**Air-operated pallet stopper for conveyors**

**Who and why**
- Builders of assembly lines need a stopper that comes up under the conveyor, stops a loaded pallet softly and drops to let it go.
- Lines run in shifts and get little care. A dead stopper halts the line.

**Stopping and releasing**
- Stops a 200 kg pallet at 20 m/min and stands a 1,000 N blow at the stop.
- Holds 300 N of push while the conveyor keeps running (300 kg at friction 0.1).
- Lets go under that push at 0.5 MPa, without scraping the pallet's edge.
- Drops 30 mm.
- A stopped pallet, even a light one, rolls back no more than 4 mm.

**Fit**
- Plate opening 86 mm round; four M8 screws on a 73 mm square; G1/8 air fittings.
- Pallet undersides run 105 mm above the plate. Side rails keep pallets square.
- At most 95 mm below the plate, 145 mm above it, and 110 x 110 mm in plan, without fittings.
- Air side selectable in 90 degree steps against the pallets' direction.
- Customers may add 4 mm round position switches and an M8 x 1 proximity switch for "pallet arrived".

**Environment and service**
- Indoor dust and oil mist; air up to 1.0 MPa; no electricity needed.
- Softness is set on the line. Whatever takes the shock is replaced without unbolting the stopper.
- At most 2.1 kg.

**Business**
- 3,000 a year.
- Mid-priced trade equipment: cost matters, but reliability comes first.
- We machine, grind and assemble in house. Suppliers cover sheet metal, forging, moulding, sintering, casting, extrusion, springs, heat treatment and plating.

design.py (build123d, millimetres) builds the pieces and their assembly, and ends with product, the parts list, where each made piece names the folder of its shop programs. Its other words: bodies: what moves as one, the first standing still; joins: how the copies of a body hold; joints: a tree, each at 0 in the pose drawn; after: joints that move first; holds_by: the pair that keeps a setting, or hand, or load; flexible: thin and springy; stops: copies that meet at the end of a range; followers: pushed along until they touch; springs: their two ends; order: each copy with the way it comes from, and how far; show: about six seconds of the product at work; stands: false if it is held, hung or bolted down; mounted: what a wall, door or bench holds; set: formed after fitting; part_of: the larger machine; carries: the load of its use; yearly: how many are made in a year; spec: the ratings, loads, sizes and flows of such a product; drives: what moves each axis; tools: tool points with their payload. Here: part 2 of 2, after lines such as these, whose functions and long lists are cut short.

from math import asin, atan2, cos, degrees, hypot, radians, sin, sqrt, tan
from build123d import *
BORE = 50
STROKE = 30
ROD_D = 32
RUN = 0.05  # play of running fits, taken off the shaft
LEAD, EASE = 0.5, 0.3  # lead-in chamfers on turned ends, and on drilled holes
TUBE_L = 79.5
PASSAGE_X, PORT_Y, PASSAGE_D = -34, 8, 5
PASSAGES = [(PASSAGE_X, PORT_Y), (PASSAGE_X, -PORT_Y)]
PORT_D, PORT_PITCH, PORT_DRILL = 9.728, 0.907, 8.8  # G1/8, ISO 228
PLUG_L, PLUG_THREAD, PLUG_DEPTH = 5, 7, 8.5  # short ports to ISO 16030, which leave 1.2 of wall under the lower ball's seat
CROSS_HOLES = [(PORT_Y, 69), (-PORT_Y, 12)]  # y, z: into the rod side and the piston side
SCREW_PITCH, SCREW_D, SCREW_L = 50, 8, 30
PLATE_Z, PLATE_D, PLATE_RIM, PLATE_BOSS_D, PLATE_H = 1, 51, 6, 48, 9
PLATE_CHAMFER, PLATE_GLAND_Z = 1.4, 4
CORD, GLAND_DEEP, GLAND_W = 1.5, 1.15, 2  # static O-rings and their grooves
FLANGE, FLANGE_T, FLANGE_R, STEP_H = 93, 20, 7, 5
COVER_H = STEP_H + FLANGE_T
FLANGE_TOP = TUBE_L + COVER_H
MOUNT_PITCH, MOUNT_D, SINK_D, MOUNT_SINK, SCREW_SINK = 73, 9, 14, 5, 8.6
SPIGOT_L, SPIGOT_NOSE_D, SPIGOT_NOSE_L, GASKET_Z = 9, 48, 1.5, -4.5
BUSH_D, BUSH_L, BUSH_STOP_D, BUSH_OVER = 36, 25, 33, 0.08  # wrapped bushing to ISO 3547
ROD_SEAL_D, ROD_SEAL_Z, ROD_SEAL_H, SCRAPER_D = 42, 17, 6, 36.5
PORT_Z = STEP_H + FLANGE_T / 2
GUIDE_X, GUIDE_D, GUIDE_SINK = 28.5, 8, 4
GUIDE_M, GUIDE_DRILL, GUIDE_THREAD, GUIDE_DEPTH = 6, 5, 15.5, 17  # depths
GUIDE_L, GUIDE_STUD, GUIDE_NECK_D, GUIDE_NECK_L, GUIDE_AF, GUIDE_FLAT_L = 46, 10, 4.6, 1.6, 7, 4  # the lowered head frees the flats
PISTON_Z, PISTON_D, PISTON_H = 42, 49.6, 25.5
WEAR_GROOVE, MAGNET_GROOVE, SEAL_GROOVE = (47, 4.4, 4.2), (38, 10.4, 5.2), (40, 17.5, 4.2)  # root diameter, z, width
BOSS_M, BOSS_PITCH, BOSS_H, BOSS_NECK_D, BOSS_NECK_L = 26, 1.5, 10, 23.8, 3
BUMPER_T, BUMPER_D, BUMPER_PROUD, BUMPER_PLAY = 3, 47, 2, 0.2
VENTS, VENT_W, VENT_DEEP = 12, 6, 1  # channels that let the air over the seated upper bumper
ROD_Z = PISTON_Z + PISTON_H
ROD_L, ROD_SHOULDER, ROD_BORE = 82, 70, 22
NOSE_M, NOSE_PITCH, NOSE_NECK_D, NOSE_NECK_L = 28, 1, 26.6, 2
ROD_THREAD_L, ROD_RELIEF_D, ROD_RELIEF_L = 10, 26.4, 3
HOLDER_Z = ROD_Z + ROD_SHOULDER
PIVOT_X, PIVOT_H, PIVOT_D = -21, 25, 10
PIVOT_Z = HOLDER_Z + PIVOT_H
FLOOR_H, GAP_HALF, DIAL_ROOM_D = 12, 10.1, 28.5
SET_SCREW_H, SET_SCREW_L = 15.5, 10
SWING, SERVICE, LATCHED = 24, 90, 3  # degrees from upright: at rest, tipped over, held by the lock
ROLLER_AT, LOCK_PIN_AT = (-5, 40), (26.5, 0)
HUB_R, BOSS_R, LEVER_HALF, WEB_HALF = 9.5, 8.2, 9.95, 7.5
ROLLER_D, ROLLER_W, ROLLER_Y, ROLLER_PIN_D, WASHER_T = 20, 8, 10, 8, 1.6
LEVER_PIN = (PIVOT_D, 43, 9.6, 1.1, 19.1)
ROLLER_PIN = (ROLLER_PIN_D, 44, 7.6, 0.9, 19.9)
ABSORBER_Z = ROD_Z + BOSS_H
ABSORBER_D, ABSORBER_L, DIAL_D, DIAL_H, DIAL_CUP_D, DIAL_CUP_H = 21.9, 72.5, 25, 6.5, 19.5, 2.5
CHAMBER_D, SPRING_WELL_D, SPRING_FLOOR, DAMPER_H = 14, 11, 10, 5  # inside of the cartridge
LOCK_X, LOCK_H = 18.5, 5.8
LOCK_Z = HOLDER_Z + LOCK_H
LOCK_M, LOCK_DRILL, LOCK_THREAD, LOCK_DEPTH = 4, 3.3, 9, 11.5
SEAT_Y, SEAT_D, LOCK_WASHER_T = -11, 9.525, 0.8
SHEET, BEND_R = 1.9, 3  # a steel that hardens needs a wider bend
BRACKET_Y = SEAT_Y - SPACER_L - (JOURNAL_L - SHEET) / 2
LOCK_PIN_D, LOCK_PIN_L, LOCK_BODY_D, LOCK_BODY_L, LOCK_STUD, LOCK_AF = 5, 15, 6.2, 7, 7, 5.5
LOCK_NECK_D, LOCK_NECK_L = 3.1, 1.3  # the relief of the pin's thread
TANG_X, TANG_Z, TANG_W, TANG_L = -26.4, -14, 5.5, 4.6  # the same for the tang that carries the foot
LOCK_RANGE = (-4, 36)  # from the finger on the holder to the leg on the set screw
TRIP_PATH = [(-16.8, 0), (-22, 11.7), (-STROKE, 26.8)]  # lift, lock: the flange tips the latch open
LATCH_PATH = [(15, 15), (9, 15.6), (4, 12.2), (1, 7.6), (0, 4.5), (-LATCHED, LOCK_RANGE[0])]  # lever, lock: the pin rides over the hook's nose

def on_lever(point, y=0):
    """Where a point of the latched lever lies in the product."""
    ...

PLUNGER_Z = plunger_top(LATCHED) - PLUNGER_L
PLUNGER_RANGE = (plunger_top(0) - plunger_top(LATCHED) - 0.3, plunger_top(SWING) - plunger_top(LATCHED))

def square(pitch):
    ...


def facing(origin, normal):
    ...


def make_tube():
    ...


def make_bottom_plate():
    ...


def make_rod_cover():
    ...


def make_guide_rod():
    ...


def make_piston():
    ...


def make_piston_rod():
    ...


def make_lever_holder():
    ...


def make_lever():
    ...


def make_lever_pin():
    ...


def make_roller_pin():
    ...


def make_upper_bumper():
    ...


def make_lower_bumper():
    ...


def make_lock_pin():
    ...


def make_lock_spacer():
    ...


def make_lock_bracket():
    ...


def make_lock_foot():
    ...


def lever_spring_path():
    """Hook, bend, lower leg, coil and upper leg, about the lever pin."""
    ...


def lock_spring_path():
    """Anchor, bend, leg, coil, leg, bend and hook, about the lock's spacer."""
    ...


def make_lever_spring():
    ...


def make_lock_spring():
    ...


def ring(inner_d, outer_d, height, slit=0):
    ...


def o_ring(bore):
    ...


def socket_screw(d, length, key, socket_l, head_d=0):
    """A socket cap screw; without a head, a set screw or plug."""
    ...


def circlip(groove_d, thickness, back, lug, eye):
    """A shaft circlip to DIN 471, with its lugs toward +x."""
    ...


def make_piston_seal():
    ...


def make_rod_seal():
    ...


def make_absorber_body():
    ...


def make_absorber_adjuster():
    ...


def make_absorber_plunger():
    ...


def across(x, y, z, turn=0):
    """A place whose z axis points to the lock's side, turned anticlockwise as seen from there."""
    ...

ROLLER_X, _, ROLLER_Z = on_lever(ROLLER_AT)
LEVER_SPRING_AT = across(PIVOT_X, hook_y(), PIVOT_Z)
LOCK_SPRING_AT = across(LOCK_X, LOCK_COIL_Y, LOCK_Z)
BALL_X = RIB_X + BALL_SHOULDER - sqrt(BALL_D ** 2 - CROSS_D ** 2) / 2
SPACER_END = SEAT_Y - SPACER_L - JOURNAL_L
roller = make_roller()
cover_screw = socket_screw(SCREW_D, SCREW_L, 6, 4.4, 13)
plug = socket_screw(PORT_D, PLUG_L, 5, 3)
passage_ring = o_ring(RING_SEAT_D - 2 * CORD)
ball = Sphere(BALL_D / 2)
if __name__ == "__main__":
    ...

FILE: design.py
    roller_washer = ring(8.4, 16, WASHER_T)
    roller_clip = circlip(ROLLER_PIN[2], 0.8, 1.5, 3.2, 1.2)
    lever_clip = circlip(LEVER_PIN[2], 1, 1.8, 3.3, 1.5)
    return_spring = ring(7.6, 10, PLUNGER_Z - ABSORBER_Z - SPRING_FLOOR)
    assembly = Compound(children=[
        Location((0, 0, 0)) * make_tube(),  # Tube-1
        Location((0, 0, PLATE_Z)) * make_bottom_plate(),  # Bottom plate-1
        Location((0, 0, PLATE_Z + PLATE_GLAND_Z)) * o_ring(48.5),  # Plate O-ring-1
        *[facing((x, y, LEAD), (0, 0, -1)) * plug for x, y in PASSAGES],  # Port plug
        *[Location((BALL_X, y, z)) * ball for y, z in CROSS_HOLES],  # Sealing ball
        Location((0, 0, TUBE_L)) * make_rod_cover(),  # Rod cover-1
        Location((0, 0, TUBE_L - SPIGOT_L)) * ring(ROD_D, BUSH_D + BUSH_OVER, BUSH_L),  # Bushing-1
        Location((0, 0, TUBE_L + ROD_SEAL_Z)) * make_rod_seal(),  # Rod seal-1
        Location((0, 0, TUBE_L + GASKET_Z)) * o_ring(47.5),  # Tube gasket-1
        *[Location((x, y, TUBE_L + GLAND_DEEP / 2)) * passage_ring for x, y in PASSAGES],  # Passage O-ring
        *[Location((x, y, FLANGE_TOP - SCREW_SINK)) * cover_screw for x, y in square(SCREW_PITCH)],  # Cover screw
        Location((GUIDE_X, 0, FLANGE_TOP - GUIDE_SINK)) * make_guide_rod(),  # Guide rod-1
        Location((0, 0, PISTON_Z)) * make_piston(),  # Piston-1
        Location((0, 0, PISTON_Z + SEAL_GROOVE[1])) * make_piston_seal(),  # Piston seal-1
        Location((0, 0, PISTON_Z + MAGNET_GROOVE[1] + 0.1)) * ring(MAGNET_GROOVE[0], 49, 5, 0.5),  # Magnet ring-1
        Location((0, 0, PISTON_Z + WEAR_GROOVE[1] + 0.1)) * ring(WEAR_GROOVE[0], BORE - RUN, 4, 1),  # Wear ring-1
        Location((0, 0, PISTON_Z)) * make_lower_bumper(),  # Lower bumper-1
        Location((0, 0, ROD_Z)) * make_upper_bumper(),  # Upper bumper-1
        Location((0, 0, ROD_Z)) * make_piston_rod(),  # Piston rod-1
        Location((0, 0, HOLDER_Z)) * make_lever_holder(),  # Lever holder-1
        Location((0, 0, ABSORBER_Z)) * make_absorber_body(),  # Absorber body-1
        Location((0, 0, ABSORBER_Z)) * make_absorber_adjuster(),  # Absorber adjuster-1
        Location((0, 0, PLUNGER_Z)) * make_absorber_plunger(),  # Absorber plunger-1
        Location((0, 0, ABSORBER_Z + SPRING_FLOOR)) * return_spring,  # Absorber spring-1
        across(0, -DIAL_D / 2 - SET_SCREW_L, HOLDER_Z + SET_SCREW_H) * socket_screw(LOCK_M, SET_SCREW_L, 2, 3.9),  # Set screw-1
        Location((PIVOT_X, 0, PIVOT_Z), (0, -LATCHED, 0)) * make_lever(),  # Lever-1
        LEVER_SPRING_AT * make_lever_spring(),  # Lever spring-1
        across(PIVOT_X, 0, PIVOT_Z) * make_lever_pin(),  # Lever pin-1
        *[across(PIVOT_X, y, PIVOT_Z, -60) * lever_clip for y in (-LEVER_PIN[4] - RUN, LEVER_PIN[4] + LEVER_PIN[3] - RUN)],  # Lever circlip
        across(ROLLER_X, 0, ROLLER_Z) * make_roller_pin(),  # Roller pin-1
        *[across(ROLLER_X, y, ROLLER_Z) * roller for y in (-ROLLER_Y, ROLLER_Y + ROLLER_W)],  # Roller
        *[across(ROLLER_X, y, ROLLER_Z) * roller_washer for y in (WASHER_T - ROLLER_PIN[4], ROLLER_PIN[4])],  # Roller washer
        *[across(ROLLER_X, y, ROLLER_Z, 140) * roller_clip for y in (-ROLLER_PIN[4] - RUN, ROLLER_PIN[4] + ROLLER_PIN[3] - RUN)],  # Roller circlip
        across(*on_lever(LOCK_PIN_AT, -LEVER_HALF)) * make_lock_pin(),  # Lock pin-1
        across(LOCK_X, SEAT_Y, LOCK_Z) * make_lock_spacer(),  # Lock spacer-1
        LOCK_SPRING_AT * make_lock_spring(),  # Lock spring-1
        across(LOCK_X, BRACKET_Y, LOCK_Z) * make_lock_bracket(),  # Lock bracket-1
        across(LOCK_X + TANG_X, BRACKET_Y - SHEET - BEND_R, LOCK_Z + TANG_Z - BEND_R - SHEET / 2) * make_lock_foot(),  # Lock foot-1
        across(LOCK_X, SPACER_END, LOCK_Z) * ring(4.3, 9, LOCK_WASHER_T),  # Lock washer-1
        across(LOCK_X, SPACER_END - LOCK_WASHER_T, LOCK_Z) * socket_screw(LOCK_M, 20, 3, 2.2, 7),  # Lock screw-1
    ])


def thread(male, d, pitch, start, end):
    return {"male": male, "d": d, "pitch": pitch, "from": start, "to": end}


def spring_ends(copy, place, path, first, second):
    return {"copy": copy, "from": [first, tuple((place * Location(path[0] @ 0)).position)],
            "to": [second, tuple((place * Location(path[-1] @ 1)).position)]}


def copies(name, count):
    return [f"{name}-{k + 1}" for k in range(count)]


UP, DOWN, NEAR, FAR, FRONT = [0, 0, 1], [0, 0, -1], [0, -1, 0], [0, 1, 0], [-1, 0, 0]
ABSORBER = "adjustable hydraulic shock absorber cartridge, 22 mm, 9 mm stroke, 15 J, spring return, hardened plunger"

product = {
    "name": "Heavy-duty pneumatic stopper cylinder, 50 bore, with lever lock",
    "yearly": 3000,
    "pieces": {
        "Tube": {"folder": "tube", "material": "aluminium 6063-T6", "finish": "anodised aluminium", "set": True},
        "Bottom plate": {"folder": "bottom_plate", "material": "aluminium 6061-T6", "finish": "anodised aluminium"},
        "Rod cover": {"folder": "rod_cover", "material": "aluminium A356", "finish": "#9a9892 paint",
                      "threads": [thread(False, GUIDE_M, 1, [GUIDE_X, 0, COVER_H - GUIDE_SINK], [GUIDE_X, 0, COVER_H - GUIDE_THREAD])]},
        "Guide rod": {"folder": "guide_rod", "material": "steel C45", "finish": "chrome",
                      "threads": [thread(True, GUIDE_M, 1, [0, 0, -GUIDE_NECK_L], [0, 0, -GUIDE_STUD])]},
        "Piston": {"folder": "piston", "material": "aluminium 6061-T6", "finish": "aluminium",
                   "threads": [thread(True, BOSS_M, BOSS_PITCH, [0, 0, PISTON_H + BOSS_NECK_L], [0, 0, PISTON_H + BOSS_H])]},
        "Piston rod": {"folder": "piston_rod", "material": "steel C45", "finish": "chrome",
                       "threads": [thread(False, BOSS_M, BOSS_PITCH, [0, 0, 0], [0, 0, ROD_THREAD_L]),
                                   thread(True, NOSE_M, NOSE_PITCH, [0, 0, ROD_SHOULDER + NOSE_NECK_L], [0, 0, ROD_L])]},
        "Upper bumper": {"folder": "upper_bumper", "material": "TPU", "finish": "#d8b45a plastic"},
        "Lower bumper": {"folder": "lower_bumper", "material": "TPU", "finish": "#d8b45a plastic"},
        "Lever holder": {"folder": "lever_holder", "material": "ductile iron", "finish": "zinc steel",
                         "threads": [thread(False, NOSE_M, NOSE_PITCH, [0, 0, 0], [0, 0, FLOOR_H])]},
        # Pearlitic grade; the crown is induction hardened to at least 50 HRC before plating
        "Lever": {"folder": "lever", "material": "ductile iron", "finish": "zinc steel",
                  "threads": [thread(False, LOCK_M, 0.7, [LOCK_PIN_AT[0], -LEVER_HALF, 0], [LOCK_PIN_AT[0], LOCK_THREAD - LEVER_HALF, 0])]},
        "Lever pin": {"folder": "lever_pin", "material": "steel C45", "finish": "zinc steel"},
        "Roller pin": {"folder": "roller_pin", "material": "steel C45", "finish": "zinc steel"},
        "Roller": {"folder": "roller", "material": "acetal (POM)", "finish": "white plastic"},
        "Lever spring": {"folder": "lever_spring", "material": "stainless spring steel 301", "finish": "stainless steel", "flexible": True},
        "Lock spring": {"folder": "lock_spring", "material": "stainless spring steel 301", "finish": "stainless steel", "flexible": True},
        "Lock bracket": {"folder": "lock_bracket", "material": "steel C45", "finish": "zinc steel"},
        "Lock foot": {"folder": "lock_foot", "material": "HDPE", "finish": "#e6e1d3 plastic"},
        "Lock spacer": {"folder": "lock_spacer", "material": "free-cutting steel 11SMnPb30", "finish": "zinc steel"},
        "Lock pin": {"folder": "lock_pin", "material": "steel C45", "finish": "nickel",
                     "threads": [thread(True, LOCK_M, 0.7, [0, 0, -LOCK_NECK_L], [0, 0, -LOCK_STUD])]},
        # The cartridge is one sealed unit; its rating and masses are estimates
        "Absorber body": {"bought": ABSORBER, "material": "steel", "finish": "nickel", "grams": 135},
        "Absorber adjuster": {"bought": ABSORBER, "material": "steel", "finish": "steel", "grams": 5},
        "Absorber plunger": {"bought": ABSORBER, "material": "steel", "finish": "chrome", "grams": 17},
        "Absorber spring": {"bought": ABSORBER, "material": "spring steel", "finish": "steel", "grams": 3},
        "Bushing": {"bought": "wrapped bushing 32x36x25, PTFE on bronze", "material": "bronze", "finish": "bronze", "grams": 40},
        "Wear ring": {"bought": "split wear ring 50x47x4, acetal", "material": "acetal (POM)", "finish": "white plastic", "flexible": True},
        "Magnet ring": {"bought": "split rubber-bonded magnet ring 49x38x5", "material": "rubber NBR", "finish": "#4a403a plastic", "grams": 13},
        "Piston seal": {"bought": "pneumatic piston seal 50x40, NBR", "material": "rubber NBR", "finish": "black rubber"},
        "Rod seal": {"bought": "rod lip seal with scraper 32x42x6, NBR", "material": "rubber NBR", "finish": "black rubber"},
        "Tube gasket": {"bought": "ORING 47.5x1.5", "material": "rubber NBR"},
        "Plate O-ring": {"bought": "ORING 48.5x1.5", "material": "rubber NBR"},
        "Passage O-ring": {"bought": "ORING 6x1.5", "material": "rubber NBR"},
        "Port plug": {"bought": "hexagon socket taper plug R1/8, short pattern, sealant coated", "material": "steel", "finish": "zinc steel",
                      "threads": [thread(True, PORT_D, PORT_PITCH, [0, 0, 0], [0, 0, -PLUG_L])]},
        "Sealing ball": {"bought": "BALL 4"},
        "Cover screw": {"bought": "ISO4762 M8x30", "finish": "zinc steel"},
        "Set screw": {"bought": "ISO4026 M4x10", "finish": "nickel"},
        "Lock screw": {"bought": "ISO4762 M4x20", "finish": "zinc steel"},
        "Lock washer": {"bought": "ISO7089 M4", "finish": "zinc steel"},
        "Roller washer": {"bought": "ISO7089 M8", "finish": "zinc steel"},
        "Roller circlip": {"bought": "circlip DIN 471 8x0.8", "material": "spring steel", "finish": "blackened steel", "flexible": True},
        "Lever circlip": {"bought": "circlip DIN 471 10x1", "material": "spring steel", "finish": "blackened steel", "flexible": True},
    },
    "bodies": {
        "cylinder": ["Tube-1"],
        "rod": ["Piston-1", "Piston seal-1", "Magnet ring-1", "Wear ring-1", "Lower bumper-1", "Upper bumper-1", "Piston rod-1",
                "Lever holder-1", "Absorber adjuster-1", "Set screw-1",
                "Lever spring-1", "Lock spacer-1", "Lock spring-1", "Lock washer-1", "Lock screw-1"],
        "lever": ["Lever-1", "Roller pin-1", *copies("Roller washer", 2), *copies("Roller circlip", 2), "Lock pin-1"],
        "lever pin": ["Lever pin-1", *copies("Lever circlip", 2)],
        "absorber": ["Absorber body-1", "Absorber spring-1"],
        "plunger": ["Absorber plunger-1"],
        "lock": ["Lock bracket-1", "Lock foot-1"],
        "near roller": ["Roller-1"],
        "far roller": ["Roller-2"],
    },
    # Thread locker holds the piston (and seals it), the holder, the cover screws (12.5 N m), the guide rod (5.2 N m),
    # the lock pin and the lock screw (1.5 N m); these are listed as plain threads
    "joins": [
        ["Tube-1", "Bottom plate-1", "stake"],  # roller-swaged all round, with the tube in a nest and a mandrel behind the plate
        *[[ball, "Tube-1", "press"] for ball in copies("Sealing ball", 2)],
        ["Bushing-1", "Rod cover-1", "press"],
        ["Lower bumper-1", "Piston-1", "snap"],
        ["Lock foot-1", "Lock bracket-1", "snap"],
        *[[clip, f"{pin} pin-1", "snap"] for pin in ("Lever", "Roller") for clip in copies(f"{pin} circlip", 2)],
    ],
    "joints": [
        # Pallets are guided so that they meet both rollers; the guide rod only keeps the head's direction.
        # Nobody opens the lock first: the flange tips it by its foot in the last 15 mm of the stroke
        {"name": "lift", "type": "slide", "on": "cylinder", "moves": "rod", "at": [0, 0, TUBE_L], "axis": UP, "range": [-STROKE, 0],
         "after": {"lock": TRIP_PATH[-1][1]}},
        # The lever works between upright and 24 degrees; a hand tips it to 90 to draw the absorber out.
        {"name": "lever", "type": "hinge", "on": "rod", "moves": "lever", "at": [PIVOT_X, 0, PIVOT_Z], "axis": NEAR,
         "range": [-LATCHED, SERVICE - LATCHED], "after": {"lock": TRIP_PATH[-1][1]}},
        {"name": "floating pin", "type": "hinge", "on": "rod", "moves": "lever pin", "at": [PIVOT_X, 0, PIVOT_Z], "axis": NEAR},
        # With the set screw slack, the knurled dial turns the case about the adjuster and sets the damping.
        {"name": "damping", "type": "hinge", "on": "rod", "moves": "absorber", "at": [0, 0, ABSORBER_Z], "axis": UP,
         "holds_by": ["Set screw-1", "Absorber body-1"]},
        {"name": "plunger", "type": "slide", "on": "absorber", "moves": "plunger", "at": [0, 0, ABSORBER_Z + ABSORBER_L], "axis": UP,
         "range": PLUNGER_RANGE},
        # The hook is drawn at its dead centre on the pin. In work its spring swings it 4 degrees past that, where its finger
        # lies on the holder and the pin's pull shuts the hook. It waits there for a tipped lever, whose pin comes back onto its ramp.
        {"name": "lock", "type": "hinge", "on": "rod", "moves": "lock", "at": [LOCK_X, BRACKET_Y - SHEET / 2, LOCK_Z], "axis": FAR,
         "range": LOCK_RANGE, "holds_by": ["Lock bracket-1", "Lock pin-1"]},
        *[{"name": name, "type": "hinge", "on": "lever", "moves": name, "at": [ROLLER_X, side * (ROLLER_Y + ROLLER_W / 2), ROLLER_Z],
           "axis": FAR} for name, side in (("near roller", -1), ("far roller", 1))],
    ],
    "stops": [
        {"joint": "lift", "at": 0, "between": ["Upper bumper-1", "Rod cover-1"]},
        {"joint": "lift", "at": -STROKE, "between": ["Lower bumper-1", "Bottom plate-1"]},
        {"joint": "lever", "at": -LATCHED, "between": ["Lever-1", "Absorber body-1"]},
        {"joint": "lever", "at": SERVICE - LATCHED, "between": ["Lever-1", "Lever holder-1"]},
        {"joint": "lock", "at": LOCK_RANGE[0], "between": ["Lock bracket-1", "Lever holder-1"]},
        {"joint": "lock", "at": LOCK_RANGE[1], "between": ["Lock bracket-1", "Set screw-1"]},
    ],
    "followers": [
        {"joint": "plunger", "between": ["Absorber plunger-1", "Lever-1"], "toward": 1},
    ],
    "springs": [
        spring_ends("Lever spring-1", LEVER_SPRING_AT, lever_spring_path(), "rod", "lever"),
        spring_ends("Lock spring-1", LOCK_SPRING_AT, lock_spring_path(), "rod", "lock"),
        {"copy": "Absorber spring-1", "from": ["absorber", [0, 0, ABSORBER_Z + SPRING_FLOOR]], "to": ["plunger", [0, 0, PLUNGER_Z]]},
    ],
    # Air from an outside valve is the only supply: 982 N up and 580 N down at 0.5 MPa, twice that at 1.0 MPa.
    # There are no cables or boards. Outside throttles set the speed
    "drives": [{"joint": "lift", "by": ["Tube-1", "Piston-1"], "rated": 982, "peak": 1963, "speed": 100}],
    "tools": [{"on": "Roller pin-1", "at": [ROLLER_X, 0, ROLLER_Z], "payload_kg": 30}],
    "carries": [{"on": copies("Roller", 2), "newtons": 300, "way": [1, 0, 0]}],
    "stands": False,  # bolted by its flange under the conveyor, which guards the gap under the head
    "mounted": ["Rod cover-1"],
    "part_of": "pallet conveyor",
    # The honed bore, the rod, all seals, the three pins and the lever's crown get lithium grease as they go in
    "order": [
        {"put": ["Tube-1"]},
        {"group": "plate", "steps": [{"put": ["Bottom plate-1"]}, {"put": ["Plate O-ring-1"], "from": UP, "travel": 10}]},
        {"put": ["@plate"], "from": DOWN, "travel": 15},
        {"put": copies("Sealing ball", 2), "from": FRONT, "travel": 10},
        {"put": copies("Port plug", 2), "from": DOWN, "travel": 10},
        {"group": "cover", "steps": [
            {"put": ["Rod cover-1"]},
            {"put": ["Bushing-1"], "from": DOWN, "travel": 30},
            {"put": ["Rod seal-1"], "from": UP, "travel": 12},
            {"put": ["Tube gasket-1"], "from": DOWN, "travel": 10},
            {"put": copies("Passage O-ring", 2), "from": DOWN, "travel": 15}]},
        # Both of the rod's threads are tightened at once, with the holder in a vise and a key in the piston's socket.
        {"group": "ram", "steps": [
            {"put": ["Piston-1"]},
            {"put": ["Magnet ring-1"], "from": DOWN, "travel": 20},
            {"put": ["Wear ring-1"], "from": DOWN, "travel": 15},
            {"put": ["Piston seal-1"], "from": UP, "travel": 22},
            {"put": ["Lower bumper-1"], "from": DOWN, "travel": 8},
            {"put": ["Upper bumper-1"], "from": UP, "travel": 15},
            {"put": ["Piston rod-1"], "from": UP, "travel": 15},
            {"put": ["@cover"], "from": UP, "travel": 85},
            {"put": ["Lever holder-1"], "from": UP, "travel": 15}]},
        {"put": ["@ram"], "from": UP, "travel": 45},
        *[{"put": [screw], "path": [[0, 0, SCREW_L + 1], [0, 2 * y / SCREW_PITCH, 0], [0, 0, 15]]}
          for screw, (_, y) in zip(copies("Cover screw", 4), square(SCREW_PITCH))],
        {"put": ["Guide rod-1"], "from": UP, "travel": 60},
        {"put": ["Absorber body-1", "Absorber adjuster-1", "Absorber plunger-1", "Absorber spring-1"], "from": UP, "travel": 120},
        {"put": ["Set screw-1"], "from": NEAR, "travel": 12},
        {"put": ["Lever spring-1"], "from": UP, "travel": 40},
        {"put": ["Lever-1"], "from": UP, "travel": 40},
        {"put": ["Lever pin-1"], "from": NEAR, "travel": 48},
        {"put": ["Lever circlip-1"], "from": NEAR, "travel": 6},
        {"put": ["Lever circlip-2"], "from": FAR, "travel": 6},
        {"put": ["Roller pin-1"], "from": NEAR, "travel": 40},
        *[{"put": [f"{name}-{k}"], "from": side, "travel": 15}
          for k, side in ((1, NEAR), (2, FAR)) for name in ("Roller", "Roller washer", "Roller circlip")],
        {"put": ["Lock pin-1"], "from": NEAR, "travel": 20},
        {"group": "latch", "steps": [{"put": ["Lock bracket-1"]}, {"put": ["Lock foot-1"], "from": NEAR, "travel": 8}]},
        # The lock is stacked on its screw, which carries it to the holder. The spring's leg enters its hole first;
        # the second arm then winds the latch back, and the screw draws the spacer's pilot into its seat.
        {"group": "lock", "steps": [
            {"put": ["Lock screw-1"]},
            *[{"put": [copy], "from": FAR, "travel": 25} for copy in ("Lock washer-1", "@latch", "Lock spacer-1", "Lock spring-1")]]},
        {"put": ["@lock"], "from": NEAR, "travel": 25},
    ],
    "show": [
        *[{"move": {"lift": lift, "lock": lock}, "seconds": seconds, "steady": True}
          for (lift, lock), seconds in zip(TRIP_PATH, (0.7, 0.2, 0.35))],
        {"move": {"lever": SWING - LATCHED}, "seconds": 0.6},
        {"move": {"near roller": 360, "far roller": 360}, "seconds": 0.7},
        {"move": {"lift": TRIP_PATH[1][0], "lock": TRIP_PATH[1][1]}, "seconds": 0.35, "steady": True},
        {"move": {"lift": 0}, "seconds": 0.9, "steady": True},
        *[{"move": {"lever": lever, "lock": lock}, "seconds": seconds, "steady": True}
          for (lever, lock), seconds in zip(LATCH_PATH, (0.2, 0.25, 0.3, 0.25, 0.1, 0.4))],
        {"move": {"lever": 0}, "seconds": 0.7},
    ],
    "spec": {
        "size": [FLANGE, FLANGE, 212.5],
        "grams": 1840,
        "mates": [["Rod cover-1", "G1/8"], ["Rod cover-1", f"holes {MOUNT_PITCH}"]],
        "work": [{"drive": "lift", "by": "fluid", "out": "lift", "travel": STROKE, "newtons": 300, "rated": 982}],
        "loads": [{"in": "Tube-1", "bar": 10}, {"on": "Roller pin-1", "newtons": 1000, "way": [1, 0, 0]}],
        "flows": [
            {"of": "air", "bar": 10, "in": [2 - FLANGE / 2, -PORT_Y, TUBE_L + PORT_Z], "out": [0, 0, PISTON_Z / 2]},
            {"of": "air", "bar": 10, "in": [2 - FLANGE / 2, PORT_Y, TUBE_L + PORT_Z], "out": [0, (ROD_D + BUMPER_D) / 4, ROD_Z + BUMPER_T - VENT_DEEP / 2]},
        ],
    },
}
